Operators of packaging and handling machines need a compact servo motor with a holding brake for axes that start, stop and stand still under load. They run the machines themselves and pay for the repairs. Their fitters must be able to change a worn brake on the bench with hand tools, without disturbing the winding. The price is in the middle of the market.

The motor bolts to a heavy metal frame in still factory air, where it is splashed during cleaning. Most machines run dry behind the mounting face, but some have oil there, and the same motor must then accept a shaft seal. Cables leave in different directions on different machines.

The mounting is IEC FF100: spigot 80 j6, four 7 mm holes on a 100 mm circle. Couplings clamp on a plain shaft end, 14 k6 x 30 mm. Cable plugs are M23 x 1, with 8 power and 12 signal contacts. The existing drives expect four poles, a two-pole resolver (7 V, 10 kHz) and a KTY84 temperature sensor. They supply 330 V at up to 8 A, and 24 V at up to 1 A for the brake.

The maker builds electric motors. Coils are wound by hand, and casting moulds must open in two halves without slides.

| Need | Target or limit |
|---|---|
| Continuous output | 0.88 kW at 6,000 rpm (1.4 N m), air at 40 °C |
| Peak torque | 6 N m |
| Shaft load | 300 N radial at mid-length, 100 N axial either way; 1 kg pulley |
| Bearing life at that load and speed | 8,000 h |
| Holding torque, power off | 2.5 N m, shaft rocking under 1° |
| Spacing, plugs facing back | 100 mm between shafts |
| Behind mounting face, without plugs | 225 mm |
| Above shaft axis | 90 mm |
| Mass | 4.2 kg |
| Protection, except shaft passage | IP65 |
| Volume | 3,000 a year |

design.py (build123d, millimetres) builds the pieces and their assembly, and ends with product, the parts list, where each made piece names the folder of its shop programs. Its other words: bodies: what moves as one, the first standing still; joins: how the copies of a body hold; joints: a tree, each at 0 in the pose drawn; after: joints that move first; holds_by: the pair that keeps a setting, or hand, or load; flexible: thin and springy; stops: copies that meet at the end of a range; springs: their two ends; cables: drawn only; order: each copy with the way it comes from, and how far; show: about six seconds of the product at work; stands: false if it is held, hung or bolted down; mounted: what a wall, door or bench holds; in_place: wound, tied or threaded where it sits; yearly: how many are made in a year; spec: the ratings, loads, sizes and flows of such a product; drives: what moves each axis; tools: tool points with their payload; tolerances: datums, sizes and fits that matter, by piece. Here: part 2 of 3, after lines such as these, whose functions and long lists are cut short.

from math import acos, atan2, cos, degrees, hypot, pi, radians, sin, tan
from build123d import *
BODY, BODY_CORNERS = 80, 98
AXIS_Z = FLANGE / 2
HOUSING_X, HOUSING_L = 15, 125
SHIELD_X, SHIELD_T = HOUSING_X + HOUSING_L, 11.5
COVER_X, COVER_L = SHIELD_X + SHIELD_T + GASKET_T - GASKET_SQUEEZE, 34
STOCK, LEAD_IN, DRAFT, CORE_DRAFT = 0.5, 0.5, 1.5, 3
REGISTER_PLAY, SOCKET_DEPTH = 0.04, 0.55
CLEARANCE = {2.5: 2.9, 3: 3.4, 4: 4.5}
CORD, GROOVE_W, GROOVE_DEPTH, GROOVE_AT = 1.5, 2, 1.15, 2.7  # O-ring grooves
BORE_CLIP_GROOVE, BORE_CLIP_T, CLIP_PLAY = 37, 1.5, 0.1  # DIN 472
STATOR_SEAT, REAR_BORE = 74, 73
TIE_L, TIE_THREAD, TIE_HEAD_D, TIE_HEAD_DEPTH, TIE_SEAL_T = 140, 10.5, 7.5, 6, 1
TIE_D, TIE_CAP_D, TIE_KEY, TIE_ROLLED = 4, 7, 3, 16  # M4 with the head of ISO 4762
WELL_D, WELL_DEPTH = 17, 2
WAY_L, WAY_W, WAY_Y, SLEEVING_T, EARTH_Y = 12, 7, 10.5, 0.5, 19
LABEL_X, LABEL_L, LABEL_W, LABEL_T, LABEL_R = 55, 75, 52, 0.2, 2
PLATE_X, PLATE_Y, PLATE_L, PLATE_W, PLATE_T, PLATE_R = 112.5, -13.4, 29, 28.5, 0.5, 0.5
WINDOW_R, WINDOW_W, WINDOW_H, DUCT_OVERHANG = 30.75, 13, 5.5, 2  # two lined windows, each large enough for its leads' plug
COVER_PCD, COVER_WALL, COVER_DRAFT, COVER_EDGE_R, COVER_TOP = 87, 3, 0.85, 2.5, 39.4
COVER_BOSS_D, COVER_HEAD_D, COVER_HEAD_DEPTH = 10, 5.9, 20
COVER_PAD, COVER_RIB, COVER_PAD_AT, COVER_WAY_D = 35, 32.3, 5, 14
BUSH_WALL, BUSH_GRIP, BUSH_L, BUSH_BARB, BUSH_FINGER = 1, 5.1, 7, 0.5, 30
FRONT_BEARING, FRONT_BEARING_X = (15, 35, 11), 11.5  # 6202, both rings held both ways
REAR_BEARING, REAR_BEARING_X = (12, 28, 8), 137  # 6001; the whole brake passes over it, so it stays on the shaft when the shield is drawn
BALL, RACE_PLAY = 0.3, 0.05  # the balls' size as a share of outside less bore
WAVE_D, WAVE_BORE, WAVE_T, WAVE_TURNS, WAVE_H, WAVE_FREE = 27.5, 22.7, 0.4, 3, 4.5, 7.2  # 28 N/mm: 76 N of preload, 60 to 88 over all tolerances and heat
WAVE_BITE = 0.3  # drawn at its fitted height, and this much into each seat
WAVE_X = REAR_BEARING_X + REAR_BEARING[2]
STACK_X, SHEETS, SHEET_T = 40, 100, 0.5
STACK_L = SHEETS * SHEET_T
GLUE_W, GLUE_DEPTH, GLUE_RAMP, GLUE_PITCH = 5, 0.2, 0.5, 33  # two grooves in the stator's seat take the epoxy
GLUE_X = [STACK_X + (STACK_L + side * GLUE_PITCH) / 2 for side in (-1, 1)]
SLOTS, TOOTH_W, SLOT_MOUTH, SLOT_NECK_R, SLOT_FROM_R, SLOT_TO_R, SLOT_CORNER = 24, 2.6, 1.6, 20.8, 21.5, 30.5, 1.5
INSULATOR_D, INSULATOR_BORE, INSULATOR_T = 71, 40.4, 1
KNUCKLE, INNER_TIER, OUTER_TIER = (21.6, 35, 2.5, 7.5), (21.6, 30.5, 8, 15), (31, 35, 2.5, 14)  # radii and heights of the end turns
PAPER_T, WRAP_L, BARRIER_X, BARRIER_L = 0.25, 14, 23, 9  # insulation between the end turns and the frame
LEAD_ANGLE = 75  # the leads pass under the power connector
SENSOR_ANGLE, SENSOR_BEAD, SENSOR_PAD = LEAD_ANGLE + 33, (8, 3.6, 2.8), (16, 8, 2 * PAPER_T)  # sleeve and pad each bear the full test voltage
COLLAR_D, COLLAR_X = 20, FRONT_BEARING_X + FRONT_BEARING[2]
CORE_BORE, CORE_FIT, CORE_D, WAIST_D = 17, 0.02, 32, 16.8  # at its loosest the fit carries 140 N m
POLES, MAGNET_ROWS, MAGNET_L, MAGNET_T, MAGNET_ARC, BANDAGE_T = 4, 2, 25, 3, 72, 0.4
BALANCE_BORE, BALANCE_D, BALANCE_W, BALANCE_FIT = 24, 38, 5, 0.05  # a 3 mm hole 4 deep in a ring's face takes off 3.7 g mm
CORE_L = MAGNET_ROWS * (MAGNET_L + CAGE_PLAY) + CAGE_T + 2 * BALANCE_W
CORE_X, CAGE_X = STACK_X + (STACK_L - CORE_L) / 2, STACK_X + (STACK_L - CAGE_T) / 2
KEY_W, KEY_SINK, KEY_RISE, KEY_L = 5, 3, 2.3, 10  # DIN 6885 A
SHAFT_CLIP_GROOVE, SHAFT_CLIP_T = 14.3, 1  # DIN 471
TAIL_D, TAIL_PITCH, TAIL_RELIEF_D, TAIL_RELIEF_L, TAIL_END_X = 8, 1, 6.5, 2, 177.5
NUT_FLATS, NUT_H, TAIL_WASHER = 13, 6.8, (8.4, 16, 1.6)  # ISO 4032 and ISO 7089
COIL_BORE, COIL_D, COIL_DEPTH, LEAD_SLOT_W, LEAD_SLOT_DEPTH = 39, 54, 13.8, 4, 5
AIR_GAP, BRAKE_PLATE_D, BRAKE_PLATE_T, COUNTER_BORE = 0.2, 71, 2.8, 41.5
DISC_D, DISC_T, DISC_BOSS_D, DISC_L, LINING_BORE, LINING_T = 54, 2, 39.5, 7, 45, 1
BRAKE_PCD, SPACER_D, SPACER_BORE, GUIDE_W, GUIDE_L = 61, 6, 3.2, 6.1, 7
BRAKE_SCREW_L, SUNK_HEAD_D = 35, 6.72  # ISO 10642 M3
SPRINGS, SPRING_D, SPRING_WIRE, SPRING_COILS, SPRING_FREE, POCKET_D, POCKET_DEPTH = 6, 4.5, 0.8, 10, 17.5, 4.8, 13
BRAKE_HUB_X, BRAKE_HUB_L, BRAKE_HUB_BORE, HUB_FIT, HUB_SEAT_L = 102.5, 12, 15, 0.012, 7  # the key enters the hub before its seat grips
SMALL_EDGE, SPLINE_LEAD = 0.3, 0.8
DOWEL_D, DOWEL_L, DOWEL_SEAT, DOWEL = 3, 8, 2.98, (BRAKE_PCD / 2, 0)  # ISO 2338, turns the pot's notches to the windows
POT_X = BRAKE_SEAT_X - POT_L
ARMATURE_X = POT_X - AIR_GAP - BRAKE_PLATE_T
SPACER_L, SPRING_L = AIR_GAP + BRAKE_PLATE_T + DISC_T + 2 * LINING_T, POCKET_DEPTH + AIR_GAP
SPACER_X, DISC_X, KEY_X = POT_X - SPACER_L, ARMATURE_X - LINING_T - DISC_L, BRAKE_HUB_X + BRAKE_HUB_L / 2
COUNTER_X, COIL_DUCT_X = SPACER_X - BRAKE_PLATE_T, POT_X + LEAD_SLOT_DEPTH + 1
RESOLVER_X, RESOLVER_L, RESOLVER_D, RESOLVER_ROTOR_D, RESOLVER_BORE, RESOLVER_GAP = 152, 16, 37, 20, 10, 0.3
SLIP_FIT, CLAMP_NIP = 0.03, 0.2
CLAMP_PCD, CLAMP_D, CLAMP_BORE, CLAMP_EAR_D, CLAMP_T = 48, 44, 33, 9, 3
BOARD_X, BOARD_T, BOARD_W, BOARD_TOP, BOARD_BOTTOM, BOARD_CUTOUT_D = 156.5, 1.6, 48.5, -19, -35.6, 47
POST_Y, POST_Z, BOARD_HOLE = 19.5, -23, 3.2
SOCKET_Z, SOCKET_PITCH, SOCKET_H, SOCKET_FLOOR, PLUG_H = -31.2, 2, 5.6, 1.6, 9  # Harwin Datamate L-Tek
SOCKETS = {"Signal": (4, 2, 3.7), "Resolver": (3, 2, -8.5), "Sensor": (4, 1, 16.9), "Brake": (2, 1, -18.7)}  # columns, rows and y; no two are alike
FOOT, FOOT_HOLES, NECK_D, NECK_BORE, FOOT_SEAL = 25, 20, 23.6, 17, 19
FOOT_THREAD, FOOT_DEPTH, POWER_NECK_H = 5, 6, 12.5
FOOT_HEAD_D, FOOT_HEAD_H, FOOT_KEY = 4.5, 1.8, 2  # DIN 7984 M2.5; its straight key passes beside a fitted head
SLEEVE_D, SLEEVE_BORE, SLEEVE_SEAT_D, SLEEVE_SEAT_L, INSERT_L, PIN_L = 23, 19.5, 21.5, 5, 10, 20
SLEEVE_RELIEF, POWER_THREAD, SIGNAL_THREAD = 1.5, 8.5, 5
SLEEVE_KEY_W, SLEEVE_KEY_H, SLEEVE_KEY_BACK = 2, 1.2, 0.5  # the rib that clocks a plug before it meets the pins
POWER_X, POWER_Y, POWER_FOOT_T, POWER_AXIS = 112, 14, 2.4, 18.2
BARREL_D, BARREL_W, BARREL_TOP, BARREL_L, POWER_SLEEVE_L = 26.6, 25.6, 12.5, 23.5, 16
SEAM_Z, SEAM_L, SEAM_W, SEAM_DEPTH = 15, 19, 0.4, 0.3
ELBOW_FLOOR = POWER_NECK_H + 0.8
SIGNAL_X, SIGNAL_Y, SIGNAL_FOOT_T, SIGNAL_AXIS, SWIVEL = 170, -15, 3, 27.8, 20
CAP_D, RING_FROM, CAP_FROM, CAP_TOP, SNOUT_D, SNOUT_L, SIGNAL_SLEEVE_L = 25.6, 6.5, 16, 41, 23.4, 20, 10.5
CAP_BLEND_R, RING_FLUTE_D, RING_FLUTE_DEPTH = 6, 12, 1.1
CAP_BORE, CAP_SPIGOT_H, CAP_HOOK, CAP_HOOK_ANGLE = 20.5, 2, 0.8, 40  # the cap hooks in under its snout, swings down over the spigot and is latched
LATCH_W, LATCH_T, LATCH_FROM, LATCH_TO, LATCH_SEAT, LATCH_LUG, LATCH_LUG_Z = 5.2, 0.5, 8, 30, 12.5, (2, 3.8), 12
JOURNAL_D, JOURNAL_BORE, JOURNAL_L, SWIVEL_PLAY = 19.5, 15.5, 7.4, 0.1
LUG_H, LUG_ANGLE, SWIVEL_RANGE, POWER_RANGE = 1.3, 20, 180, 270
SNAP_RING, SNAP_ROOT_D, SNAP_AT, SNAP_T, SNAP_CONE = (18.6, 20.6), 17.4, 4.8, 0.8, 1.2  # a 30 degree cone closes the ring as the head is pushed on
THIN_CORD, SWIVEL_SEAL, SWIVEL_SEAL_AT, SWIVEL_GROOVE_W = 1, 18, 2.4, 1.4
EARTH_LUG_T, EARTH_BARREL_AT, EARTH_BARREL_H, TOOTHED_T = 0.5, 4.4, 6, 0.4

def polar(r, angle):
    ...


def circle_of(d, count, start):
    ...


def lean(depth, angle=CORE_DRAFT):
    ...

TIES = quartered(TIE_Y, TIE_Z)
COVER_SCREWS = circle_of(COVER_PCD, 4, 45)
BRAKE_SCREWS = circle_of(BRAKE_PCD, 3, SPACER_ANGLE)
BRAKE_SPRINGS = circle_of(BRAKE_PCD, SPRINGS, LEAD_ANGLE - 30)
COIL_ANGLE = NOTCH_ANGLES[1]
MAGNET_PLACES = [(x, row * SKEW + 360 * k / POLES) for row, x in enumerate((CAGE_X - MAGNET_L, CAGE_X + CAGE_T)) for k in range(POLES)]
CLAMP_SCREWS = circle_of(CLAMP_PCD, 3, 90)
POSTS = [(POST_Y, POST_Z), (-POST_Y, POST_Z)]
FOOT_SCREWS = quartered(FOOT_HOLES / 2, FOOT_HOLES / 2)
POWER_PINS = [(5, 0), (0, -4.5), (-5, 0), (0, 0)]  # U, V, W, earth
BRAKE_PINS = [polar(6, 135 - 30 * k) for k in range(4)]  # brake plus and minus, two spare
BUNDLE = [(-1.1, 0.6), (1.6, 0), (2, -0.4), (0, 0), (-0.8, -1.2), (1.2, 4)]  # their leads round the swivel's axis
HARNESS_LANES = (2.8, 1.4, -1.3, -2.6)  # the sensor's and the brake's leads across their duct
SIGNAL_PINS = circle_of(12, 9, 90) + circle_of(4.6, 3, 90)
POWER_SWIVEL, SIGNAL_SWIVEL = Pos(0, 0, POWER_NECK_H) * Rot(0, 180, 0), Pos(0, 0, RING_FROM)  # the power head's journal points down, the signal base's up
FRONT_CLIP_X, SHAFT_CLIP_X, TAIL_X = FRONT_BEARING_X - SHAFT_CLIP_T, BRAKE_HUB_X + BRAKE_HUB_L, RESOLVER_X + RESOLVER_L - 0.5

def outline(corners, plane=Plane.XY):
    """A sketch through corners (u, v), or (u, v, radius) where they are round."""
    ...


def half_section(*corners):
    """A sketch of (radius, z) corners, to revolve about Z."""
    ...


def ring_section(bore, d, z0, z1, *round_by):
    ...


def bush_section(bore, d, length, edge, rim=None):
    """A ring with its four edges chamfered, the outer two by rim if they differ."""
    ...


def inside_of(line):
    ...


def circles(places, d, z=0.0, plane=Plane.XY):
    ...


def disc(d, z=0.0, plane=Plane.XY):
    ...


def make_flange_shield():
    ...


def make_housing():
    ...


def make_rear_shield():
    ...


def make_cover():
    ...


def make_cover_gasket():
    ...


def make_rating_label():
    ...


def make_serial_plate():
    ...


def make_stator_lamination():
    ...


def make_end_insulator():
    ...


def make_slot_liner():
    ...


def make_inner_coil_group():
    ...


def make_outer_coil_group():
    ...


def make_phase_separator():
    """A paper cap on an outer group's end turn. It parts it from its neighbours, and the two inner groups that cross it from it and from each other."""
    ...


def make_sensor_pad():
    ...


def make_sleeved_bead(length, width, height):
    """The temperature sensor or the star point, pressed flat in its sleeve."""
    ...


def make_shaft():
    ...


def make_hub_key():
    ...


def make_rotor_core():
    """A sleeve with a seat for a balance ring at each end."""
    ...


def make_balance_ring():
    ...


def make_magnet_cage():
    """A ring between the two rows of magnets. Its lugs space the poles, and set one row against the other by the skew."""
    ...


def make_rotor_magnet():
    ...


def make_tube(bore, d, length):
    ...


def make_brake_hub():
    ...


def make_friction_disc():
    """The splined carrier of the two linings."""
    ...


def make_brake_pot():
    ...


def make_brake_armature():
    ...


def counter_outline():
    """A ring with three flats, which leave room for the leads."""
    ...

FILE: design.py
def make_counter_plate():
    with BuildPart() as plate:
        extrude(counter_outline(), BRAKE_PLATE_T)
        with Locations(*[Location((u, v, 0), (180, 0, 0)) for u, v in BRAKE_SCREWS]):
            CounterSinkHole(CLEARANCE[3] / 2, SUNK_HEAD_D / 2, BRAKE_PLATE_T, 90)
    return plate.part


def make_brake_spacer():
    with BuildPart() as spacer:
        revolve(ring_section(SPACER_BORE, SPACER_D, 0, SPACER_L), Axis.Z)
        chamfer(spacer.edges().filter_by(GeomType.CIRCLE).group_by(SortBy.RADIUS)[-1].sort_by(Axis.Z)[-1], SMALL_EDGE)
    return spacer.part


def make_dowel():
    with BuildPart() as pin:
        extrude(disc(DOWEL_D), DOWEL_L)
        chamfer(pin.edges().filter_by(GeomType.CIRCLE), SMALL_EDGE)
    return pin.part


def make_brake_spring():
    return make_tube(SPRING_D - 2 * SPRING_WIRE, SPRING_D, SPRING_L)


def make_resolver_stator():
    bore, r = RESOLVER_ROTOR_D / 2 + RESOLVER_GAP, (RESOLVER_D - SLIP_FIT) / 2
    with BuildPart() as stator:
        revolve(half_section((bore + 1, 0), (r - LEAD_IN, 0), (r, LEAD_IN), (r, RESOLVER_L), (bore + 1, RESOLVER_L), (bore, RESOLVER_L - 1), (bore, 1)), Axis.Z)
    return stator.part


def make_resolver_clamp():
    with BuildPart() as clamp:
        with BuildSketch() as sketch:
            Circle(CLAMP_D / 2)
            with PolarLocations(CLAMP_PCD / 4, 3, 90):
                SlotCenterToCenter(CLAMP_PCD / 2, CLAMP_EAR_D)
            fillet([v for v in sketch.vertices() if hypot(v.X, v.Y) < CLAMP_D / 2 + 0.1 and abs(v.Y) > 1], 2)
            Circle(CLAMP_BORE / 2, mode=Mode.SUBTRACT)
            add(circles(CLAMP_SCREWS, CLEARANCE[3]), mode=Mode.SUBTRACT)
        extrude(amount=CLAMP_T)
    return clamp.part


def socket_ways(name):
    """Where the contacts of a board socket lie, the lower row first."""
    columns, rows, y = SOCKETS[name]
    return [(y + (k - (columns - 1) / 2) * SOCKET_PITCH, SOCKET_Z + row * SOCKET_PITCH) for row in range(rows) for k in range(columns)]


def board_outline():
    with BuildSketch() as sketch:
        with Locations((0, BOARD_BOTTOM)):
            Rectangle(BOARD_W, BOARD_TOP - BOARD_BOTTOM, align=(Align.CENTER, Align.MIN))
        Circle(BOARD_CUTOUT_D / 2, mode=Mode.SUBTRACT)
        fillet(sketch.vertices(), 1.5)
    return sketch.sketch


def make_connection_board():
    with BuildPart() as board:
        extrude(board_outline(), BOARD_T)
        extrude(circles(POSTS, BOARD_HOLE), BOARD_T, mode=Mode.SUBTRACT)
    return board.part


def plug_outline(name):
    """A Datamate plug from above, with the two cut corners that key it. Its lower row lies on the origin."""
    columns, rows, _ = SOCKETS[name]
    with BuildSketch(Plane.XY.offset(SOCKET_FLOOR)) as sketch:
        with Locations((0, (rows - 1) * SOCKET_PITCH / 2)):
            Rectangle(columns * SOCKET_PITCH + 1.5, rows * SOCKET_PITCH + 1)
        chamfer(sketch.vertices().group_by(Axis.Y)[0], 0.75)
    return sketch.sketch


def make_board_socket(name):
    columns, rows, _ = SOCKETS[name]
    with BuildPart() as socket:
        with Locations((0, (rows - 1) * SOCKET_PITCH / 2, SOCKET_H / 2)):
            Box((columns + 2) * SOCKET_PITCH, (rows + 1) * SOCKET_PITCH, SOCKET_H)
        extrude(plug_outline(name), SOCKET_H, mode=Mode.SUBTRACT)
    return socket.part


def make_board_plug(name):
    with BuildPart() as plug:
        extrude(plug_outline(name), PLUG_H - SOCKET_FLOOR)
    return plug.part


def connector_foot(thickness, height):
    """The square flange and neck of a receptacle, not yet bored, with flutes for the screw heads and a groove for its seal."""
    with BuildPart() as foot:
        with BuildSketch():
            RectangleRounded(FOOT, FOOT, 2.2)
        extrude(amount=thickness)
        fillet(foot.edges().group_by(Axis.Z)[-1], 0.3)
        extrude(disc(NECK_D), height)
        extrude(circles(FOOT_SCREWS, FOOT_HEAD_D + 0.9, thickness), height, mode=Mode.SUBTRACT)
        extrude(circles(FOOT_SCREWS, CLEARANCE[2.5]), thickness, mode=Mode.SUBTRACT)
        revolve(ring_section(FOOT_SEAL, FOOT_SEAL + 2 * GROOVE_W, 0, GROOVE_DEPTH), Axis.Z, mode=Mode.SUBTRACT)
    return foot.part


def swivel_journal():
    """The inner half of a swivel, standing on its thrust face: grooves for the O-ring and the snap ring, and the stop lug on its end."""
    with BuildPart() as journal:
        extrude(disc(JOURNAL_D), JOURNAL_L)
        chamfer(journal.edges().sort_by(Axis.Z)[-1], SMALL_EDGE)
        Hole(JOURNAL_BORE / 2)
        revolve(ring_section(SWIVEL_SEAL, NECK_D, SWIVEL_SEAL_AT - SWIVEL_GROOVE_W / 2, SWIVEL_SEAL_AT + SWIVEL_GROOVE_W / 2), Axis.Z, mode=Mode.SUBTRACT)
        revolve(ring_section(SNAP_ROOT_D, NECK_D, SNAP_AT - SWIVEL_PLAY, SNAP_AT + SNAP_T), Axis.Z, mode=Mode.SUBTRACT)
        revolve(ring_section(JOURNAL_BORE + 1, JOURNAL_D - SMALL_EDGE, JOURNAL_L - LEAD_IN, JOURNAL_L + LUG_H).rotate(Axis.Z, -LUG_ANGLE / 2), Axis.Z, LUG_ANGLE)
    return journal.part


def swivel_room(swing):
    """What the outer half leaves free: lead-in cone, bore, snap ring groove, and the lug's track, which is open toward the mouth."""
    bore, groove, depth, arc = JOURNAL_D + SWIVEL_PLAY, SNAP_RING[1] + 2 * SWIVEL_PLAY, JOURNAL_L + SWIVEL_PLAY, swing + LUG_ANGLE
    with BuildPart() as room:
        revolve(inside_of([(bore / 2 + lean(SNAP_CONE, 30), 0), (bore / 2, SNAP_CONE), (bore / 2, depth)]), Axis.Z)
        extrude(disc(groove, SNAP_AT - SWIVEL_PLAY / 2), SNAP_T + SWIVEL_PLAY)
        revolve(ring_section(JOURNAL_BORE, bore, depth, depth + LUG_H).rotate(Axis.Z, -arc / 2), Axis.Z, arc)
    return room.part


def make_power_connector_base():
    with BuildPart() as base:
        add(connector_foot(POWER_FOOT_T, POWER_NECK_H))
        Hole(NECK_BORE / 2)
        add(POWER_SWIVEL * swivel_room(POWER_RANGE), mode=Mode.SUBTRACT)
    return base.part


def power_barrel(inset=0.0):
    """A barrel with a round back, flat top and flat sides."""
    with BuildPart() as barrel:
        extrude(disc(BARREL_D - 2 * inset, plane=Plane.YZ.shift_origin((0, 0, POWER_AXIS))), BARREL_L, both=True)
        with BuildSketch():
            with Locations((BARREL_L / 2, 0)):
                SlotCenterToCenter(BARREL_L, BARREL_W - 2 * inset)
        extrude(amount=POWER_AXIS + BARREL_TOP, mode=Mode.INTERSECT)
    return barrel.part


def make_power_connector_shell():
    across, side = Plane.YZ.shift_origin((0, 0, POWER_AXIS)), Plane.XZ.shift_origin((10, 0, POWER_AXIS))
    with BuildPart() as shell:
        add(power_barrel())
        # Slanted seam on each side
        with BuildPart(mode=Mode.SUBTRACT):
            with Locations(Pos(0, 0, SEAM_Z) * Rot(0, -45, 0) * Pos(-SEAM_L / 8, 0, 0)):
                Box(SEAM_L, BARREL_D, SEAM_W)
            add(power_barrel(SEAM_DEPTH), mode=Mode.SUBTRACT)
        # Oval rim on each side, and the notch on top
        with BuildPart():
            with BuildSketch(side):
                SlotOverall(21, 10, rotation=90)
                SlotOverall(18, 6.5, rotation=90, mode=Mode.SUBTRACT)
            extrude(amount=BARREL_D, both=True)
            extrude(disc(BARREL_D + 0.6, plane=across), BARREL_L, mode=Mode.INTERSECT)
        with Locations((BARREL_L - 3.5, 0, POWER_AXIS + BARREL_TOP)):
            Box(3.5, 3.5, 1, mode=Mode.SUBTRACT)
        # Seat for the neck with the swivel's journal, the leads' way, and seats for the insert and the sleeve
        extrude(disc(NECK_D + SWIVEL_PLAY), POWER_NECK_H, mode=Mode.SUBTRACT)
        add(POWER_SWIVEL * swivel_journal())
        extrude(disc(JOURNAL_BORE), POWER_AXIS, mode=Mode.SUBTRACT)
        with BuildPart(mode=Mode.SUBTRACT):
            extrude(disc(SLEEVE_BORE, -6, across), 2 * BARREL_L)
            extrude(disc(BARREL_W), ELBOW_FLOOR, mode=Mode.SUBTRACT)
        extrude(disc(SLEEVE_SEAT_D, BARREL_L, across), -SLEEVE_SEAT_L, mode=Mode.SUBTRACT)
    return shell.part


def sleeve_key(z):
    with BuildSketch(Plane.XY.offset(z)) as sketch:
        with Locations((0, SLEEVE_BORE / 2 - SLEEVE_KEY_H)):
            Rectangle(SLEEVE_KEY_W, SLEEVE_KEY_H + LEAD_IN, align=(Align.CENTER, Align.MIN))
    return sketch.sketch


def make_connector_sleeve(length, thread):
    """The mouth of a receptacle: a relief, the M23 x 1 thread, then a plain nose; a key rib runs along its bore."""
    r, bore, crest_end = SLEEVE_D / 2, SLEEVE_BORE / 2, SLEEVE_RELIEF + thread
    with BuildPart() as sleeve:
        revolve(half_section((bore, -SLEEVE_SEAT_L), (SLEEVE_SEAT_D / 2, -SLEEVE_SEAT_L), (SLEEVE_SEAT_D / 2, SLEEVE_RELIEF), (r, SLEEVE_RELIEF), (r, crest_end),
                             (r - 0.2, crest_end), (r - 0.2, length, 0.6), (bore, length)), Axis.Z)
        extrude(sleeve_key(-SLEEVE_SEAT_L), SLEEVE_SEAT_L + length - SLEEVE_KEY_BACK)
    return sleeve.part


def make_connector_insert(thick_pins, thin_pins):
    with BuildPart() as insert:
        extrude(disc(SLEEVE_BORE), INSERT_L)
        extrude(sleeve_key(0), INSERT_L, mode=Mode.SUBTRACT)
        for places, d in ((thick_pins, 2), (thin_pins, 1)):
            if places:
                extrude(circles(places, d), INSERT_L, mode=Mode.SUBTRACT)
    return insert.part


def make_contact(d):
    with BuildPart() as pin:
        extrude(disc(d), PIN_L)
        fillet(pin.edges().sort_by(Axis.Z)[-1], 0.4 * d)
    return pin.part


def make_signal_connector_base():
    with BuildPart() as base:
        add(connector_foot(SIGNAL_FOOT_T, RING_FROM))
        Hole(JOURNAL_BORE / 2)
        extrude(disc(NECK_BORE), SIGNAL_FOOT_T, mode=Mode.SUBTRACT)
        add(SIGNAL_SWIVEL * swivel_journal())
    return base.part


def make_snap_ring():
    with BuildPart() as ring:
        revolve(ring_section(*SNAP_RING, SNAP_AT, SNAP_AT + SNAP_T), Axis.Z, 330)
    return ring.part


def cap_hook(play=0.0):
    top, arc = CAP_FROM + CAP_SPIGOT_H, CAP_HOOK_ANGLE + degrees(2 * play / CAP_BORE)
    with BuildPart() as hook:
        revolve(ring_section(NECK_BORE, CAP_BORE + 2 * (CAP_HOOK + play), top - CAP_HOOK, top + 3 * play).rotate(Axis.Z, -arc / 2), Axis.Z, arc)
    return hook.part


def make_signal_connector_ring():
    with BuildPart() as ring:
        extrude(disc(CAP_D, RING_FROM), CAP_FROM - RING_FROM)
        chamfer(ring.edges().filter_by(GeomType.CIRCLE), 0.4)
        # Four flutes, and the latch's seat with its lug
        extrude(circles(circle_of(CAP_D + RING_FLUTE_D - 2 * RING_FLUTE_DEPTH, 4, 45), RING_FLUTE_D), CAP_FROM, mode=Mode.SUBTRACT)
        split(bisect_by=Plane.YZ.offset(-LATCH_SEAT))
        with Locations((-LATCH_SEAT, 0, LATCH_LUG_Z)):
            Box(1.4, *LATCH_LUG)
        # Spigot and hook for the cap, then the swivel's bore
        extrude(disc(CAP_BORE - SWIVEL_PLAY, CAP_FROM), CAP_SPIGOT_H)
        chamfer(ring.edges().sort_by(Axis.Z)[-1], LEAD_IN)
        add(cap_hook())
        Hole(NECK_BORE / 2)
        add(SIGNAL_SWIVEL * swivel_room(SWIVEL_RANGE), mode=Mode.SUBTRACT)
    return ring.part


def make_signal_connector_cap():
    across = Plane.YZ.shift_origin((0, 0, SIGNAL_AXIS))
    with BuildPart() as cap:
        revolve(half_section((0, CAP_FROM), (CAP_D / 2, CAP_FROM, 0.5), (CAP_D / 2, CAP_TOP, 0.6), (0, CAP_TOP)), Axis.Z)
        extrude(disc(SNOUT_D, plane=across), SNOUT_L)
        # Blend from the top into the back, and the latch's seat with the ribbed lug that is peened over it
        back = -CAP_D / 2 - LEAD_IN
        extrude(half_section((back, 0), (CAP_D, 0), (CAP_D, CAP_TOP + 0.1), (back, CAP_TOP + 0.1, CAP_BLEND_R)), CAP_D, both=True, mode=Mode.INTERSECT)
        extrude(latch_outline(), -1, mode=Mode.SUBTRACT)
        extrude(latch_slot(), -LATCH_T)
        with BuildSketch(Plane.YZ.offset(-LATCH_SEAT - LATCH_T)):
            with Locations(*[(0, LATCH_TO - 3.7 - 1.8 * k) for k in range(5)]):
                SlotOverall(LATCH_W - 1.6, 1)
        extrude(amount=-0.4)
        # Seat for the ring's spigot and hook, and ways for the leads, the insert and the sleeve
        extrude(disc(CAP_BORE, CAP_FROM), CAP_TOP - CAP_FROM - 2.5, mode=Mode.SUBTRACT)
        add(cap_hook(SWIVEL_PLAY), mode=Mode.SUBTRACT)
        extrude(disc(SLEEVE_BORE, plane=across), SNOUT_L, mode=Mode.SUBTRACT)
        extrude(disc(SLEEVE_SEAT_D, SNOUT_L, across), -SLEEVE_SEAT_L, mode=Mode.SUBTRACT)
    return cap.part


def latch_outline():
    w = LATCH_W / 2
    return outline([(-w, LATCH_FROM, 0.8), (w, LATCH_FROM, 0.8), (w, LATCH_TO, w - 0.1), (-w, LATCH_TO, w - 0.1)], Plane.YZ.offset(-LATCH_SEAT))


def latch_slot():
    return outline([(0, CAP_FROM + 0.8), (1.6, CAP_FROM + 2), (1.6, CAP_FROM + 5), (1.2, CAP_FROM + 5.5), (1.2, LATCH_TO - 1.6, 1.1), (-1.2, LATCH_TO - 1.6, 1.1),
                    (-1.2, CAP_FROM + 5.5), (-1.6, CAP_FROM + 5), (-1.6, CAP_FROM + 2)], Plane.YZ.offset(-LATCH_SEAT))


def make_signal_connector_latch():
    with BuildPart() as latch:
        extrude(latch_outline(), -LATCH_T)
        extrude(latch_slot(), -LATCH_T, mode=Mode.SUBTRACT)
        with Locations((-LATCH_SEAT, 0, LATCH_LUG_Z)):
            Box(1.4, *LATCH_LUG, mode=Mode.SUBTRACT)
    return latch.part


def make_earth_lug():
    with BuildPart() as lug:
        with BuildSketch():
            Circle(3)
            Rectangle(EARTH_BARREL_AT, 2.4, align=(Align.MIN, Align.CENTER))
            Circle(1.6, mode=Mode.SUBTRACT)
        extrude(amount=EARTH_LUG_T)
        extrude(circles([(EARTH_BARREL_AT, 0)], 2.6), EARTH_BARREL_H)
    return lug.part


def make_toothed_washer():
    with BuildPart() as washer:
        revolve(ring_section(3.2, 6, 0, TOOTHED_T), Axis.Z)
        with PolarLocations(3, 9):
            Box(1.4, 0.6, 1, mode=Mode.SUBTRACT)
    return washer.part


def make_lead_bush():
    r, bore = COVER_WAY_D / 2, COVER_WAY_D / 2 - BUSH_WALL
    barb = half_section((r, -BUSH_L), (r + BUSH_BARB, -BUSH_GRIP), (r, -BUSH_GRIP))
    with BuildPart() as bush:
        revolve(half_section((bore, -BUSH_L, 0.5), (r, -BUSH_L), (r, 0), (r + BUSH_WALL, 0), (r + BUSH_WALL, BUSH_WALL), (bore, BUSH_WALL, 0.8)), Axis.Z)
        # Two barbed fingers, each between two slits
        for angle in (0, 180):
            revolve(barb.rotate(Axis.Z, angle - BUSH_FINGER / 2), Axis.Z, BUSH_FINGER)
            with Locations(*[Rot(0, 0, angle + side * BUSH_FINGER / 2) * Pos(r, 0, -BUSH_WALL - BUSH_L / 2) for side in (1, -1)]):
                Box(3 * BUSH_WALL, 0.6, BUSH_L, mode=Mode.SUBTRACT)
    return bush.part


def make_lead_sleeving():
    """Lines the power leads' way through the housing's wall."""
    with BuildPart() as sleeving:
        with BuildSketch(Plane.XY.offset(SLEEVING_T - WELL_DEPTH)):
            SlotOverall(WAY_L, WAY_W)
            SlotOverall(WAY_L - 2 * SLEEVING_T, WAY_W - 2 * SLEEVING_T, mode=Mode.SUBTRACT)
        extrude(amount=-BODY / 8)
        extrude(circles([(-WAY_Y, -BODY / 2)], REAR_BORE - 1, plane=Plane.YZ), WAY_L, both=True, mode=Mode.SUBTRACT)
    return sleeving.part


def make_lead_duct(from_x):
    """Lines a notch of the brake and the window behind it. Ahead of the pot it is an open trough, which keeps the leads off disc and armature."""
    with BuildPart() as duct:
        with BuildSketch():
            SlotOverall(WINDOW_W, WINDOW_H, rotation=90)
            SlotOverall(WINDOW_W - 2 * SLEEVING_T, WINDOW_H - 2 * SLEEVING_T, rotation=90, mode=Mode.SUBTRACT)
        extrude(amount=SHIELD_X + DUCT_OVERHANG - from_x)
        if from_x < COIL_DUCT_X:
            Box(WINDOW_H, 2 * WINDOW_W, COIL_DUCT_X - from_x, align=(Align.MIN, Align.CENTER, Align.MIN), mode=Mode.SUBTRACT)
    return duct.part


def make_bearing_inner(bore, d, width):
    with BuildPart() as ring:
        revolve(bush_section(bore, bore + 0.32 * (d - bore), width, 0.3), Axis.Z)
        with Locations((0, 0, width / 2)):
            Torus((bore + d) / 4, BALL * (d - bore) / 2 + RACE_PLAY, mode=Mode.SUBTRACT)
    return ring.part


def make_bearing_outer(bore, d, width):
    """The outer ring with its balls and both shields."""
    with BuildPart() as ring:
        revolve(bush_section(d - 0.3 * (d - bore), d, width, 0.3), Axis.Z)
        revolve(ring_section(bore + 0.32 * (d - bore) + 0.1, d - 1, 0.3, width - 0.3), Axis.Z)
        with Locations((0, 0, width / 2)):
            Torus((bore + d) / 4, BALL * (d - bore) / 2)
    return ring.part


def make_circlip(bore, d, thickness, gap, eye_r):
    with BuildPart() as clip:
        revolve(ring_section(bore, d, 0, thickness).rotate(Axis.Z, gap), Axis.Z, 360 - 2 * gap)
        eyes = [polar(eye_r, side * (gap + degrees(1.5 / eye_r))) for side in (1, -1)]
        extrude(circles(eyes, 4), thickness)
        extrude(circles(eyes, 1.7), thickness, mode=Mode.SUBTRACT)
    return clip.part


def make_wave_spring():
    """Crest to crest: each turn is a waved ring, half a wave on from the last."""
    pitch = (WAVE_H + 2 * WAVE_BITE) / WAVE_TURNS
    rise, waves = (pitch - WAVE_T) / 2 - 0.01, 4
    rims = [Edge.make_spline([Vector(*polar(d / 2, a), rise * (1 + cos(radians(waves * a)))) for a in range(20, 380, 10)], periodic=True) for d in (WAVE_BORE, WAVE_D)]
    with BuildPart() as spring:
        with Locations(*[Pos(0, 0, k * pitch) * Rot(0, 0, 180 * k / waves) for k in range(WAVE_TURNS)]):
            add(Solid.extrude(Face.make_surface_from_curves(*rims), (0, 0, WAVE_T)))
        # Where the crests bear on each other
        for k in range(1, WAVE_TURNS):
            extrude(circles(circle_of((WAVE_BORE + WAVE_D) / 2, waves, 180 * (k - 1) / waves), 1.5, k * pitch), WAVE_T / 2, both=True)
    return spring.part


def make_o_ring(bore, cord=CORD):
    with BuildPart() as ring:
        Torus((bore + cord) / 2, cord / 2)
    return ring.part


def make_socket_screw(d, length, head_d, key, head_h=None):
    top = head_h or d
    with BuildPart() as screw:
        revolve(half_section((0, -length), (0.38 * d, -length), (d / 2, 0.12 * d - length), (d / 2, 0), (head_d / 2, 0), (head_d / 2, top, d / 10), (0, top)), Axis.Z)
        with BuildSketch(Plane.XY.offset(top)):
            RegularPolygon(key / 2, 6, major_radius=False)
        extrude(amount=-SOCKET_DEPTH * d, mode=Mode.SUBTRACT)
    return screw.part


def make_sunk_screw(d, length, head_d, key):
    with BuildPart() as screw:
        revolve(half_section((0, -length), (0.4 * d, -length), (d / 2, 0.1 * d - length), (d / 2, (d - head_d) / 2), (head_d / 2, 0), (0, 0)), Axis.Z)
        with BuildSketch():
            RegularPolygon(key / 2, 6, major_radius=False)
        extrude(amount=-0.44 * d, mode=Mode.SUBTRACT)
    return screw.part


def make_tie_screw():
    return make_socket_screw(TIE_D, TIE_L, TIE_CAP_D, TIE_KEY)


def make_pan_screw(d, length, head_d, head_h):
    with BuildPart() as screw:
        revolve(half_section((0, -length), (0.38 * d, -length), (d / 2, 0.12 * d - length), (d / 2, 0), (head_d / 2, 0), (head_d / 2, head_h, 0.55 * head_h), (0, head_h)), Axis.Z)
        with BuildSketch(Plane.XY.offset(head_h)):
            Rectangle(d, d / 4)
            Rectangle(d / 4, d)
        extrude(amount=-0.55 * head_h, mode=Mode.SUBTRACT)
    return screw.part


def make_resolver_nut():
    with BuildPart() as nut:
        with BuildSketch():
            RegularPolygon(NUT_FLATS / 2, 6, major_radius=False)
            Circle(TAIL_D / 2, mode=Mode.SUBTRACT)
        extrude(amount=NUT_H)
    return nut.part


def station(x, y=0.0, z=0.0, turn=0.0):
    """The place of a piece whose Z runs along the motor, y and z from the axis."""
    return Plane.YZ.offset(x).shift_origin((x, y, AXIS_Z + z)).location * Rot(0, 0, turn)


def point(x, y=0.0, z=0.0):
    return Vector(x, y, AXIS_Z + z)


def round_point(x, r, angle):
    return point(x, *polar(r, angle))


def duct_point(x, across, angle=LEAD_ANGLE):
    """A point in a lead duct, so far beside its middle."""
    return (station(x, turn=angle) * Pos(WINDOW_R, across)).position


def socket_place(name):
    return station(BOARD_X + BOARD_T, SOCKETS[name][2], SOCKET_Z)


def lead(d, colour, *corners, starts_on="frame", swerves_to=None):
    """A wire along straight runs, bent at 3.5 diameters between them. Its first bend turns with the body that it starts on; its last run may swerve aside."""
    ways = [(b - a).normalized() for a, b in zip(corners, corners[1:])]
    through = [[starts_on, corners[0], ways[0]]]
    for body, corner, before, after in zip([starts_on] + ["frame"] * len(ways), corners[1:], ways, ways[1:]):
        reach = 3.5 * d * tan(radians(before.get_angle(after)) / 2)
        through += [[body, corner - before * reach, before], [body, corner + after * reach, after]]
    return {"d": d, "finish": f"{colour} plastic", "through": through + [["frame", swerves_to or corners[-1], ways[-1]]]}


def sleeve_thread(length):
    return [{"male": True, "d": SLEEVE_D, "pitch": 1, "from": [0, 0, SLEEVE_RELIEF], "to": [0, 0, SLEEVE_RELIEF + length]}]


def copies(name, count):
    return [f"{name}-{k + 1}" for k in range(count)]


POWER = Location(point(POWER_X, POWER_Y, BODY / 2))
POWER_MOUTH = POWER * Pos(BARREL_L, 0, POWER_AXIS) * Plane.YZ.location
SIGNAL = Location(point(SIGNAL_X, SIGNAL_Y, COVER_TOP))
SIGNAL_HEAD = SIGNAL * Rot(0, 0, SWIVEL)
SIGNAL_MOUTH = SIGNAL_HEAD * Pos(SNOUT_L, 0, SIGNAL_AXIS) * Plane.YZ.location
POWER_PIN_AT, SIGNAL_PIN_AT = POWER_SLEEVE_L - 3 - PIN_L, SIGNAL_SLEEVE_L - 2 - PIN_L
EARTH = Location(point(POWER_X, EARTH_Y, BODY / 2 - WELL_DEPTH))
WINDING_FRONT_X, WINDING_REAR_X = STACK_X - INNER_TIER[3], STACK_X + STACK_L + INNER_TIER[3]
INNER_R, OUTER_R, TIER_STEP = sum(INNER_TIER[:2]) / 2, sum(OUTER_TIER[:2]) / 2, INNER_TIER[3] - OUTER_TIER[3]
SENSOR = station(WINDING_REAR_X + SENSOR_PAD[2], *polar(INNER_R, SENSOR_ANGLE), SENSOR_ANGLE - 90)
STAR_ANGLE = LEAD_ANGLE + 210
STAR = station(WINDING_REAR_X, *polar(INNER_R, STAR_ANGLE), STAR_ANGLE + 90)
RESOLVER_END_X, PLUG_X = RESOLVER_X + RESOLVER_L, BOARD_X + BOARD_T + PLUG_H
LOOP_X = COVER_X + COVER_L - COVER_WALL - 4


def harness_run(way):
    """The sensor's pair and the brake's feed lie side by side in the duct, and go on round the resolver to their plug."""
    y, z = socket_ways("Sensor")[way]
    return [duct_point(LOOP_X, HARNESS_LANES[way]), point(LOOP_X, y, 10), point(LOOP_X, y, z), point(PLUG_X, y, z)]


def power_leads():
    """Three phases, earth and the brake's pair drop through the receptacle's neck in a close bundle, which twists as the head swivels."""
    pins = [(POWER_MOUTH * Pos(*pin, POWER_PIN_AT)).position for pin in POWER_PINS + BRAKE_PINS[:2]]
    sill = POWER.position.Z + ELBOW_FLOOR + 3
    u, v, w, earth, *brake = [(pin, Vector(POWER_X + dx, POWER_Y + dy, max(pin.Z, sill))) for pin, (dx, dy) in zip(pins, BUNDLE)]
    barrel = (EARTH * Pos(EARTH_BARREL_AT, 0, EARTH_BARREL_H)).position
    wires = [lead(1.4, "green", *earth, POWER.position, starts_on="power head", swerves_to=barrel)]
    for start, colour, x, side, end in ((u, "brown", POWER_X - 2.5, 1, round_point(WINDING_REAR_X - TIER_STEP, OUTER_R, LEAD_ANGLE - 25)),
                                        (v, "black", POWER_X - 1.5, 0, round_point(WINDING_REAR_X, INNER_R, LEAD_ANGLE - 5)),
                                        (w, "grey", POWER_X - 2.5, -1, round_point(WINDING_REAR_X - TIER_STEP, OUTER_R, LEAD_ANGLE + 20))):
        wires.append(lead(1.4, colour, *start, point(x, WAY_Y + 1.7 * side, 31), end, starts_on="power head"))
    for start, colour, way in zip(brake, ("red", "blue"), (2, 3)):
        wires.append(lead(1, colour, *start, duct_point(POWER_X + 2.5, HARNESS_LANES[way]), *harness_run(way), starts_on="power head"))
    return wires

def winding_links():
    """The two coil groups of a phase are in series, and the three phases meet at the star point."""
    wires = []
    for a in (LEAD_ANGLE + 60 + 120 * k for k in range(3)):
        wires.append(lead(1, "yellow", round_point(WINDING_FRONT_X + TIER_STEP, OUTER_R, a - 45), round_point(WINDING_FRONT_X - 1.2, OUTER_R - 2, a - 55),
                          round_point(WINDING_FRONT_X - 1.2, INNER_R + 1, a - 120), round_point(WINDING_FRONT_X, INNER_R, a - 132)))
    for x, r, turn, side in ((WINDING_REAR_X, INNER_R, -42, 0.8), (WINDING_REAR_X - TIER_STEP, OUTER_R, -35, -0.8), (WINDING_REAR_X, INNER_R, 35, 0)):
        way = 1 if turn > 0 else -1
        over_paper = [round_point(WINDING_REAR_X + 1.6, r - 1, STAR_ANGLE + turn - 6 * way)] * (r == OUTER_R)
        wires.append(lead(1, "yellow", round_point(x, r, STAR_ANGLE + turn), *over_paper, (STAR * Pos(9 * way, side, 1.6)).position, (STAR * Pos(4 * way, side, 1)).position))
    return wires


def signal_leads():
    wires, colours = [], ("white", "brown", "red", "black", "yellow", "blue", "orange", "grey")
    for k, (pin, (y, z)) in enumerate(zip(sorted(SIGNAL_PINS[:8]), sorted(socket_ways("Signal")))):
        start, bend = [(SIGNAL_MOUTH * Pos(*pin, at)).position for at in (SIGNAL_PIN_AT, SIGNAL_PIN_AT - 6)]
        row, x = SIGNAL_Y + 0.85 * (k - 3.5), LOOP_X + (z == SOCKET_Z)
        wires.append(lead(0.8, colours[k], start, bend, point(SIGNAL_X + 1, row, 30), point(x, row, 20), point(x, row, -10), point(x, y, z), point(PLUG_X, y, z),
                          starts_on="signal head"))
    for k, (y, z) in enumerate(sorted(socket_ways("Resolver"))):
        angle, x = 235 + 6 * k, RESOLVER_END_X + 5 + (z == SOCKET_Z)
        wires.append(lead(0.8, colours[k], round_point(RESOLVER_END_X, 14, angle), round_point(x, 14, angle), point(x, y, z), point(PLUG_X, y, z)))
    for way, side in enumerate((0.7, -0.7)):
        start = (SENSOR * Pos(SENSOR_BEAD[0] / 2, side, SENSOR_BEAD[2] / 2)).position
        wires.append(lead(1.2, colours[6 + way], start, duct_point(start.X, HARNESS_LANES[way]), *harness_run(way)))
    return wires


def coil_leads():
    """Out of the pot's slot, through the rear shield and to the board."""
    wires, x, turn_x = [], POT_X + LEAD_SLOT_DEPTH / 2, PLUG_X + 5
    for (y, z), colour, side in zip(socket_ways("Brake"), ("blue", "red"), (-0.7, 0.7)):
        start = (station(x, turn=COIL_ANGLE) * Pos(COIL_D / 2 - 0.2, side)).position
        wires.append(lead(1, colour, start, duct_point(x, side, COIL_ANGLE), duct_point(turn_x - side, side, COIL_ANGLE), point(turn_x - side, y, z), point(PLUG_X, y, z)))
    return wires


if __name__ == "__main__":
    lamination, insulator, liner = make_stator_lamination(), make_end_insulator(), make_slot_liner()
    inner_coils, outer_coils, magnet = make_inner_coil_group(), make_outer_coil_group(), make_rotor_magnet()
    spacer, spring, foot_seal = make_brake_spacer(), make_brake_spring(), make_o_ring(FOOT_SEAL)
    thick_pin, thin_pin = make_contact(2), make_contact(1)
    separator, balance_ring, lining = make_phase_separator(), make_balance_ring(), make_tube(LINING_BORE, DISC_D, LINING_T)
    shaft_clip, snap_ring = make_circlip(SHAFT_CLIP_GROOVE, 18.5, SHAFT_CLIP_T, 6, 9.6), make_snap_ring()
    swivel_seal, plug_seal = make_o_ring(SWIVEL_SEAL, THIN_CORD), make_o_ring(SLEEVE_SEAT_D, THIN_CORD)
    tie_screw, brake_screw, cover_screw = make_tie_screw(), make_sunk_screw(3, BRAKE_SCREW_L, SUNK_HEAD_D, 2), make_socket_screw(3, 20, 5.5, 2.5)
    clamp_screw, short_screw, foot_screw = make_pan_screw(3, 8, 5.6, 2.4), make_pan_screw(3, 6, 5.6, 2.4), make_socket_screw(2.5, 6, FOOT_HEAD_D, FOOT_KEY, FOOT_HEAD_H)
    tie_seal, wrap = make_tube(CLEARANCE[TIE_D], TIE_CAP_D, TIE_SEAL_T), make_tube(2 * OUTER_TIER[1], 2 * (OUTER_TIER[1] + PAPER_T), WRAP_L)
    assembly = Compound(children=[
        station(0) * make_flange_shield(),  # Flange shield-1
        station(HOUSING_X) * make_housing(),  # Housing-1
        station(SHIELD_X) * make_rear_shield(),  # Rear shield-1
        station(SHIELD_X + SHIELD_T) * make_cover_gasket(),  # Cover gasket-1
        station(COVER_X) * make_cover(),  # Cover-1
        station(HOUSING_X + GROOVE_AT + GROOVE_W / 2) * make_o_ring(71.5),  # Front O-ring-1
        station(SHIELD_X - GROOVE_AT - GROOVE_W / 2) * make_o_ring(70.5),  # Rear O-ring-1
        *[station(SHIELD_X + SHIELD_T - TIE_HEAD_DEPTH, *at) * tie_seal for at in TIES],  # Sealing washer
        *[station(SHIELD_X + SHIELD_T - TIE_HEAD_DEPTH + TIE_SEAL_T, *at) * tie_screw for at in TIES],  # Tie screw
        *[station(COVER_X + COVER_L - COVER_HEAD_DEPTH, *at) * cover_screw for at in COVER_SCREWS],  # Cover screw
        Location(point(LABEL_X, 0, BODY / 2)) * make_rating_label(),  # Rating label-1
        Location(point(PLATE_X, PLATE_Y, BODY / 2)) * make_serial_plate(),  # Serial plate-1
        *[station(STACK_X + k * SHEET_T) * lamination for k in range(SHEETS)],  # Stator lamination
        *[station(x) * insulator for x in (STACK_X - INSULATOR_T, STACK_X + STACK_L)],  # End insulator
        *[station(STACK_X, turn=360 * (k + 0.5) / SLOTS) * liner for k in range(SLOTS)],  # Slot liner
        *[station(STACK_X + STACK_L / 2, turn=LEAD_ANGLE + 120 * k) * inner_coils for k in range(3)],  # Inner stator winding
        *[station(STACK_X + STACK_L / 2, turn=LEAD_ANGLE + 60 + 120 * k) * outer_coils for k in range(3)],  # Outer stator winding
        *[station(x) * wrap for x in (STACK_X - INSULATOR_T - WRAP_L, STACK_X + STACK_L + INSULATOR_T)],  # End turn wrap
        station(BARRIER_X) * make_tube(2 * (INNER_TIER[0] - PAPER_T), 2 * INNER_TIER[0], BARRIER_L),  # End turn barrier-1
        *[station(x, turn=LEAD_ANGLE + 60 + 120 * k) * Rot(flip, 0, 0) * separator for x, flip in ((STACK_X, 180), (STACK_X + STACK_L, 0)) for k in range(3)],  # Phase separator
        SENSOR * make_sensor_pad(),  # Sensor pad-1
        SENSOR * make_sleeved_bead(*SENSOR_BEAD),  # Temperature sensor-1
        STAR * make_sleeved_bead(8, 4, 2),  # Star point-1
        station(0) * make_shaft(),  # Shaft-1
        station(KEY_X, BRAKE_HUB_BORE / 2 - KEY_SINK) * make_hub_key(),  # Hub key-1
        station(CORE_X) * make_rotor_core(),  # Rotor core-1
        *[station(x) * balance_ring for x in (CORE_X, CORE_X + CORE_L - BALANCE_W)],  # Balance ring
        station(CAGE_X) * make_magnet_cage(),  # Magnet cage-1
        *[station(x, turn=angle) * magnet for x, angle in MAGNET_PLACES],  # Rotor magnet
        station(CORE_X + BALANCE_W) * make_tube(CORE_D + 2 * MAGNET_T, CORE_D + 2 * (MAGNET_T + BANDAGE_T), CORE_L - 2 * BALANCE_W),  # Rotor bandage-1
        station(FRONT_CLIP_X, turn=180) * shaft_clip,  # Shaft circlip-1
        station(FRONT_BEARING_X) * make_bearing_inner(*FRONT_BEARING),  # Front bearing inner ring-1
        station(FRONT_BEARING_X) * make_bearing_outer(*FRONT_BEARING),  # Front bearing outer ring-1
        station(COLLAR_X) * make_circlip(30.5, BORE_CLIP_GROOVE, BORE_CLIP_T, 18, 15),  # Bearing circlip-1
        station(REAR_BEARING_X) * make_bearing_inner(*REAR_BEARING),  # Rear bearing inner ring-1
        station(REAR_BEARING_X) * make_bearing_outer(*REAR_BEARING),  # Rear bearing outer ring-1
        station(WAVE_X - WAVE_BITE) * make_wave_spring(),  # Wave spring-1
        station(BRAKE_HUB_X) * make_brake_hub(),  # Brake hub-1
        station(SHAFT_CLIP_X) * shaft_clip,  # Hub circlip-1
        station(DISC_X) * make_friction_disc(),  # Friction disc-1
        *[station(x) * lining for x in (SPACER_X, ARMATURE_X - LINING_T)],  # Friction lining
        station(SHIELD_X - DOWEL_L, *DOWEL) * make_dowel(),  # Brake dowel-1
        station(POT_X) * make_brake_pot(),  # Brake pot-1
        station(POT_X + 0.5) * make_tube(COIL_BORE + 0.4, COIL_D - 0.4, COIL_DEPTH - 0.5),  # Brake coil-1
        station(ARMATURE_X) * make_brake_armature(),  # Brake armature-1
        station(COUNTER_X) * make_counter_plate(),  # Counter plate-1
        *[station(SPACER_X, *at) * spacer for at in BRAKE_SCREWS],  # Brake spacer
        *[station(POT_X - AIR_GAP, *at) * spring for at in BRAKE_SPRINGS],  # Brake spring
        *[station(COUNTER_X, *at) * Rot(180, 0, 0) * brake_screw for at in BRAKE_SCREWS],  # Brake screw
        station(RESOLVER_X) * make_resolver_stator(),  # Resolver stator-1
        station(RESOLVER_X) * make_tube(RESOLVER_BORE, RESOLVER_ROTOR_D, RESOLVER_L),  # Resolver rotor-1
        station(RESOLVER_END_X) * make_tube(*TAIL_WASHER),  # Resolver washer-1
        station(RESOLVER_END_X + TAIL_WASHER[2]) * make_resolver_nut(),  # Resolver nut-1
        station(RESOLVER_END_X) * make_resolver_clamp(),  # Resolver clamp-1
        *[station(RESOLVER_END_X + CLAMP_T, *at) * clamp_screw for at in CLAMP_SCREWS],  # Clamp screw
        station(BOARD_X) * make_connection_board(),  # Connection board-1
        *[station(BOARD_X + BOARD_T, *at) * short_screw for at in POSTS],  # Board screw
        socket_place("Signal") * make_board_socket("Signal"),  # Signal socket-1
        socket_place("Signal") * make_board_plug("Signal"),  # Signal plug-1
        socket_place("Resolver") * make_board_socket("Resolver"),  # Resolver socket-1
        socket_place("Resolver") * make_board_plug("Resolver"),  # Resolver plug-1
        socket_place("Sensor") * make_board_socket("Sensor"),  # Sensor socket-1
        socket_place("Sensor") * make_board_plug("Sensor"),  # Sensor plug-1
        socket_place("Brake") * make_board_socket("Brake"),  # Brake socket-1
        socket_place("Brake") * make_board_plug("Brake"),  # Brake plug-1
        station(COUNTER_X, *polar(WINDOW_R, LEAD_ANGLE), LEAD_ANGLE) * make_lead_duct(COUNTER_X),  # Harness duct-1
        station(COIL_DUCT_X, *polar(WINDOW_R, COIL_ANGLE), COIL_ANGLE) * make_lead_duct(COIL_DUCT_X),  # Brake lead duct-1
        Location(point(POWER_X, WAY_Y, BODY / 2)) * make_lead_sleeving(),  # Lead sleeving-1
        EARTH * make_earth_lug(),  # Earth lug-1
        EARTH * Pos(0, 0, EARTH_LUG_T) * make_toothed_washer(),  # Toothed washer-1
        EARTH * Pos(0, 0, EARTH_LUG_T + TOOTHED_T) * short_screw,  # Earth screw-1
        POWER * make_power_connector_base(),  # Power connector base-1
        POWER * make_power_connector_shell(),  # Power connector shell-1
        POWER * POWER_SWIVEL * snap_ring,  # Power connector snap ring-1
        POWER * POWER_SWIVEL * Pos(0, 0, SWIVEL_SEAL_AT) * swivel_seal,  # Power swivel O-ring-1
        POWER_MOUTH * Pos(0, 0, SLEEVE_RELIEF / 2) * plug_seal,  # Power mouth O-ring-1
        POWER_MOUTH * make_connector_sleeve(POWER_SLEEVE_L, POWER_THREAD),  # Power connector sleeve-1
        POWER_MOUTH * Pos(0, 0, POWER_PIN_AT + 1) * make_connector_insert(POWER_PINS, BRAKE_PINS),  # Power connector insert-1
        *[POWER_MOUTH * Pos(*at, POWER_PIN_AT) * thick_pin for at in POWER_PINS],  # Power contact
        *[POWER_MOUTH * Pos(*at, POWER_PIN_AT) * thin_pin for at in BRAKE_PINS],  # Brake contact
        SIGNAL * make_lead_bush(),  # Lead bush-1
        SIGNAL * make_signal_connector_base(),  # Signal connector base-1
        SIGNAL * SIGNAL_SWIVEL * snap_ring,  # Signal connector snap ring-1
        SIGNAL * SIGNAL_SWIVEL * Pos(0, 0, SWIVEL_SEAL_AT) * swivel_seal,  # Signal swivel O-ring-1
        SIGNAL_MOUTH * Pos(0, 0, SLEEVE_RELIEF / 2) * plug_seal,  # Signal mouth O-ring-1
        SIGNAL_HEAD * make_signal_connector_ring(),  # Signal connector ring-1
        SIGNAL_HEAD * make_signal_connector_cap(),  # Signal connector cap-1
        SIGNAL_HEAD * make_signal_connector_latch(),  # Signal connector latch-1
        SIGNAL_MOUTH * make_connector_sleeve(SIGNAL_SLEEVE_L, SIGNAL_THREAD),  # Signal connector sleeve-1
        SIGNAL_MOUTH * Pos(0, 0, SIGNAL_PIN_AT + 3) * make_connector_insert([], SIGNAL_PINS),  # Signal connector insert-1
        *[SIGNAL_MOUTH * Pos(*at, SIGNAL_PIN_AT) * thin_pin for at in SIGNAL_PINS],  # Signal contact
        *[foot * Pos(0, 0, GROOVE_DEPTH / 2) * foot_seal for foot in (POWER, SIGNAL)],  # Connector seal
        *[foot * Pos(*at, t) * foot_screw for foot, t in ((POWER, POWER_FOOT_T), (SIGNAL, SIGNAL_FOOT_T)) for at in FOOT_SCREWS],  # Connector screw
    ])

PAINT = "#252932 paint"
FRONT, REAR, ABOVE = [-1, 0, 0], [1, 0, 0], [0, 0, 1]
POWER_UNIT = "M23 angled power receptacle with friction swivel, size 1, 8 contacts, 630 V 20 A"
SIGNAL_UNIT = "M23 angled signal receptacle with friction swivel, 12 contacts, 125 V 7 A"
RESOLVER_UNIT = "hollow-shaft resolver, size 15, 2 poles, 7 V 10 kHz"
WINDING_WIRE = "enamelled copper wire 0.56 class F, wound as 2 coils of 55 turns"
POWER_PARTS = ["Power connector shell-1", "Power connector snap ring-1", "Power swivel O-ring-1", "Power connector sleeve-1", "Power mouth O-ring-1",
               "Power connector insert-1", *copies("Power contact", 4), *copies("Brake contact", 4)]
HEAD_PARTS = ["Signal connector ring-1", "Signal connector cap-1", "Signal connector latch-1", "Signal connector sleeve-1", "Signal mouth O-ring-1",
              "Signal connector insert-1", *copies("Signal contact", 12)]
POWER_SCREWS, SIGNAL_SCREWS = copies("Connector screw", 8)[:4], copies("Connector screw", 8)[4:]
LAMINATIONS, LINERS, MAGNETS = copies("Stator lamination", SHEETS), copies("Slot liner", SLOTS), copies("Rotor magnet", POLES * MAGNET_ROWS)
GLUED_SHEETS = [sheet for k, sheet in enumerate(LAMINATIONS) for x in GLUE_X if abs(STACK_X + (k + 0.5) * SHEET_T - x) < GLUE_W / 2 - GLUE_RAMP]
WINDINGS = [f"{tier} stator winding-{k + 1}" for k in range(3) for tier in ("Inner", "Outer")]
SEPARATORS, LININGS, BALANCE_RINGS = copies("Phase separator", 6), copies("Friction lining", 2), copies("Balance ring", 2)
DUCTS = ["Harness duct-1", "Brake lead duct-1"]

product = {
    "name": "Industrial AC servo motor with holding brake and resolver",
    "yearly": 3000,
    "pieces": {
        "Flange shield": {"folder": "flange_shield", "material": "aluminium A380", "finish": "aluminium",  # bare in front; the rim's paint is a second colour
                          "threads": [{"male": False, "d": 4, "pitch": 0.7, "from": [*at, HOUSING_X], "to": [*at, HOUSING_X - TIE_THREAD]} for at in TIES]},
        "Housing": {"folder": "housing", "material": "aluminium 6063-T6", "finish": PAINT},
        "Rear shield": {"folder": "rear_shield", "material": "aluminium A380", "finish": PAINT},
        "Cover": {"folder": "cover", "material": "aluminium A380", "finish": PAINT},
        "Tie screw": {"folder": "tie_screw", "material": "bolt steel 23MnB4", "finish": "zinc steel",
                      "threads": [{"male": True, "d": 4, "pitch": 0.7, "from": [0, 0, TIE_ROLLED - TIE_L], "to": [0, 0, -TIE_L]}]},
        "Cover gasket": {"folder": "cover_gasket", "material": "rubber FKM", "finish": "black rubber"},
        "Rating label": {"folder": "rating_label", "material": "PET", "finish": "white plastic"},
        "Serial plate": {"folder": "serial_plate", "material": "aluminium 5052-H32", "finish": PAINT},
        "Stator lamination": {"folder": "stator_lamination", "material": "electrical steel M400-50A", "finish": "steel"},  # EN 10106, fully processed
        "End insulator": {"folder": "end_insulator", "material": "PET", "finish": "white plastic"},
        "Shaft": {"folder": "shaft", "material": "steel C45", "finish": "steel"},
        "Rotor core": {"folder": "rotor_core", "material": "steel C45", "finish": "steel"},
        "Balance ring": {"folder": "balance_ring", "material": "brass C360", "finish": "brass"},
        "Magnet cage": {"folder": "magnet_cage", "material": "PPS-GF40", "finish": "black plastic"},
        "Brake hub": {"folder": "brake_hub", "material": "steel C45", "finish": "blackened steel"},
        "Friction disc": {"folder": "friction_disc", "material": "aluminium 7075-T6", "finish": "aluminium"},
        "Brake pot": {"folder": "brake_pot", "material": "free-cutting steel 11SMnPb30", "finish": "zinc steel"},
        "Brake armature": {"folder": "brake_armature", "material": "mild steel S235", "finish": "blackened steel"},
        "Counter plate": {"folder": "counter_plate", "material": "mild steel S235", "finish": "blackened steel"},
        "Brake spacer": {"folder": "brake_spacer", "material": "free-cutting steel 11SMnPb30", "finish": "blackened steel"},
        "Brake spring": {"folder": "brake_spring", "material": "spring steel", "finish": "steel"},
        "Resolver clamp": {"folder": "resolver_clamp", "material": "stainless steel 304", "finish": "stainless steel"},
        "Connection board": {"folder": "connection_board", "material": "FR4", "finish": "green plastic"},
        "Slot liner": {"bought": "aramid paper slot liner 0.18, folded shut", "material": "aramid paper", "finish": "#e8dfc0 plastic", "grams": 0.25},
        "End turn wrap": {"bought": "aramid paper tape 0.25, 14 wide", "material": "aramid paper", "finish": "#e8dfc0 plastic", "grams": 0.75},
        "End turn barrier": {"bought": "aramid paper tape 0.25, 9 wide", "material": "aramid paper", "finish": "#e8dfc0 plastic", "grams": 0.3},
        "Phase separator": {"bought": "aramid phase paper 0.25, cut and folded", "material": "aramid paper", "finish": "#e8dfc0 plastic", "grams": 0.3},
        "Sensor pad": {"bought": "aramid paper tape 0.25, 8 wide, two layers", "material": "aramid paper", "finish": "#e8dfc0 plastic", "grams": 0.06},
        "Inner stator winding": {"bought": WINDING_WIRE + ", inner tier", "material": "copper", "finish": "copper", "grams": 58},
        "Outer stator winding": {"bought": WINDING_WIRE + ", outer tier", "material": "copper", "finish": "copper", "grams": 62},
        "Temperature sensor": {"bought": "KTY84-130 temperature sensor with reinforced insulation to IEC 61800-5-1, 4 kV: double aramid-polyester sleeve, double-insulated leads",
                               "material": "aramid paper", "finish": "white plastic", "grams": 0.3},
        "Star point": {"bought": "insulated crimp splice terminal 1.5 mm2", "material": "copper", "finish": "yellow plastic", "grams": 0.5},
        "Rotor magnet": {"bought": "NdFeB N35SH arc magnet R19 x R16 x 25, 72 degrees, parallel magnetised", "material": "NdFeB", "finish": "nickel", "grams": 12.4},  # two kinds, north and south outward by turns
        "Rotor bandage": {"bought": "resin-impregnated glass-fibre banding tape", "material": "glass fibre", "finish": "#c9b66b plastic", "grams": 4.5},
        "Friction lining": {"bought": "organic brake friction lining, ring 54 x 45 x 1, static friction 0.4 or more on steel, 250 C", "material": "friction lining",
                            "finish": "brown plastic", "grams": 1.3},
        "Hub key": {"bought": "parallel key DIN 6885 A 5x5x10", "material": "steel C45", "finish": "steel", "grams": 1.8},
        "Front bearing inner ring": {"bought": "BEARING 6202"},  # 2Z, clearance C3
        "Front bearing outer ring": {"bought": "BEARING 6202"},  # 2Z, clearance C3
        "Rear bearing inner ring": {"bought": "BEARING 6001"},  # 2Z, clearance C3
        "Rear bearing outer ring": {"bought": "BEARING 6001"},  # 2Z, clearance C3
        "Bearing circlip": {"bought": "circlip DIN 472 35x1.5", "material": "spring steel", "finish": "blackened steel", "grams": 3.6, "flexible": True},
        "Hub circlip": {"bought": "circlip DIN 471 15x1", "material": "spring steel", "finish": "blackened steel", "grams": 0.8, "flexible": True},
        "Shaft circlip": {"bought": "circlip DIN 471 15x1", "material": "spring steel", "finish": "blackened steel", "grams": 0.8, "flexible": True},
        "Wave spring": {"bought": f"crest-to-crest wave spring for a 28 bore, 3 turns, free height {WAVE_FREE}, 28 N/mm", "material": "spring steel", "finish": "blackened steel",
                        "grams": 1.8, "flexible": True},
        "Brake coil": {"bought": "potted brake coil 24 V 19 W, for 2.5 N m", "material": "copper", "finish": "copper", "grams": 80},  # wound to order, 820 turns of 0.3, 29.7 ohm
        "Resolver stator": {"bought": RESOLVER_UNIT, "material": "steel", "finish": "steel", "grams": 62},
        "Resolver rotor": {"bought": RESOLVER_UNIT, "material": "steel", "finish": "steel", "grams": 26},
        "Brake dowel": {"bought": "ISO2338 3x8"},
        "Resolver washer": {"bought": "ISO7089 M8"},
        "Resolver nut": {"bought": "ISO4032 M8x1"},
        **{f"{name} {part}": {"bought": f"Harwin Datamate L-Tek latched connector, {rows} x {columns} ways, 3 A, to 125 C, socket and plug", "material": "PPS-GF40",
                              "finish": "black plastic", "grams": 0.08 * columns * rows} for name, (columns, rows, _) in SOCKETS.items() for part in ("socket", "plug")},
        "Harness duct": {"bought": "flat glass-epoxy insulating tube 13 x 5.5 x 0.5, cut to length and slit", "material": "glass fibre", "finish": "#a8452c plastic", "grams": 0.65},
        "Brake lead duct": {"bought": "flat glass-epoxy insulating tube 13 x 5.5 x 0.5, cut to length", "material": "glass fibre", "finish": "#a8452c plastic", "grams": 0.45},
        "Earth lug": {"bought": "angled ring terminal M3, 1 mm2", "material": "copper", "finish": "tin", "grams": 0.38},
        "Toothed washer": {"bought": "toothed lock washer DIN 6798 A 3.2", "material": "spring steel", "finish": "zinc steel", "grams": 0.05},
        "Lead bush": {"bought": "snap-in cable bush for a 14 mm hole, heat-stabilised to 125 C", "material": "PA6", "finish": "black plastic", "grams": 0.4},
        "Lead sleeving": {"bought": "silicone-coated glass-fibre sleeving, 0.5 wall, cut to length", "material": "glass fibre", "finish": "#a8452c plastic", "grams": 0.07},
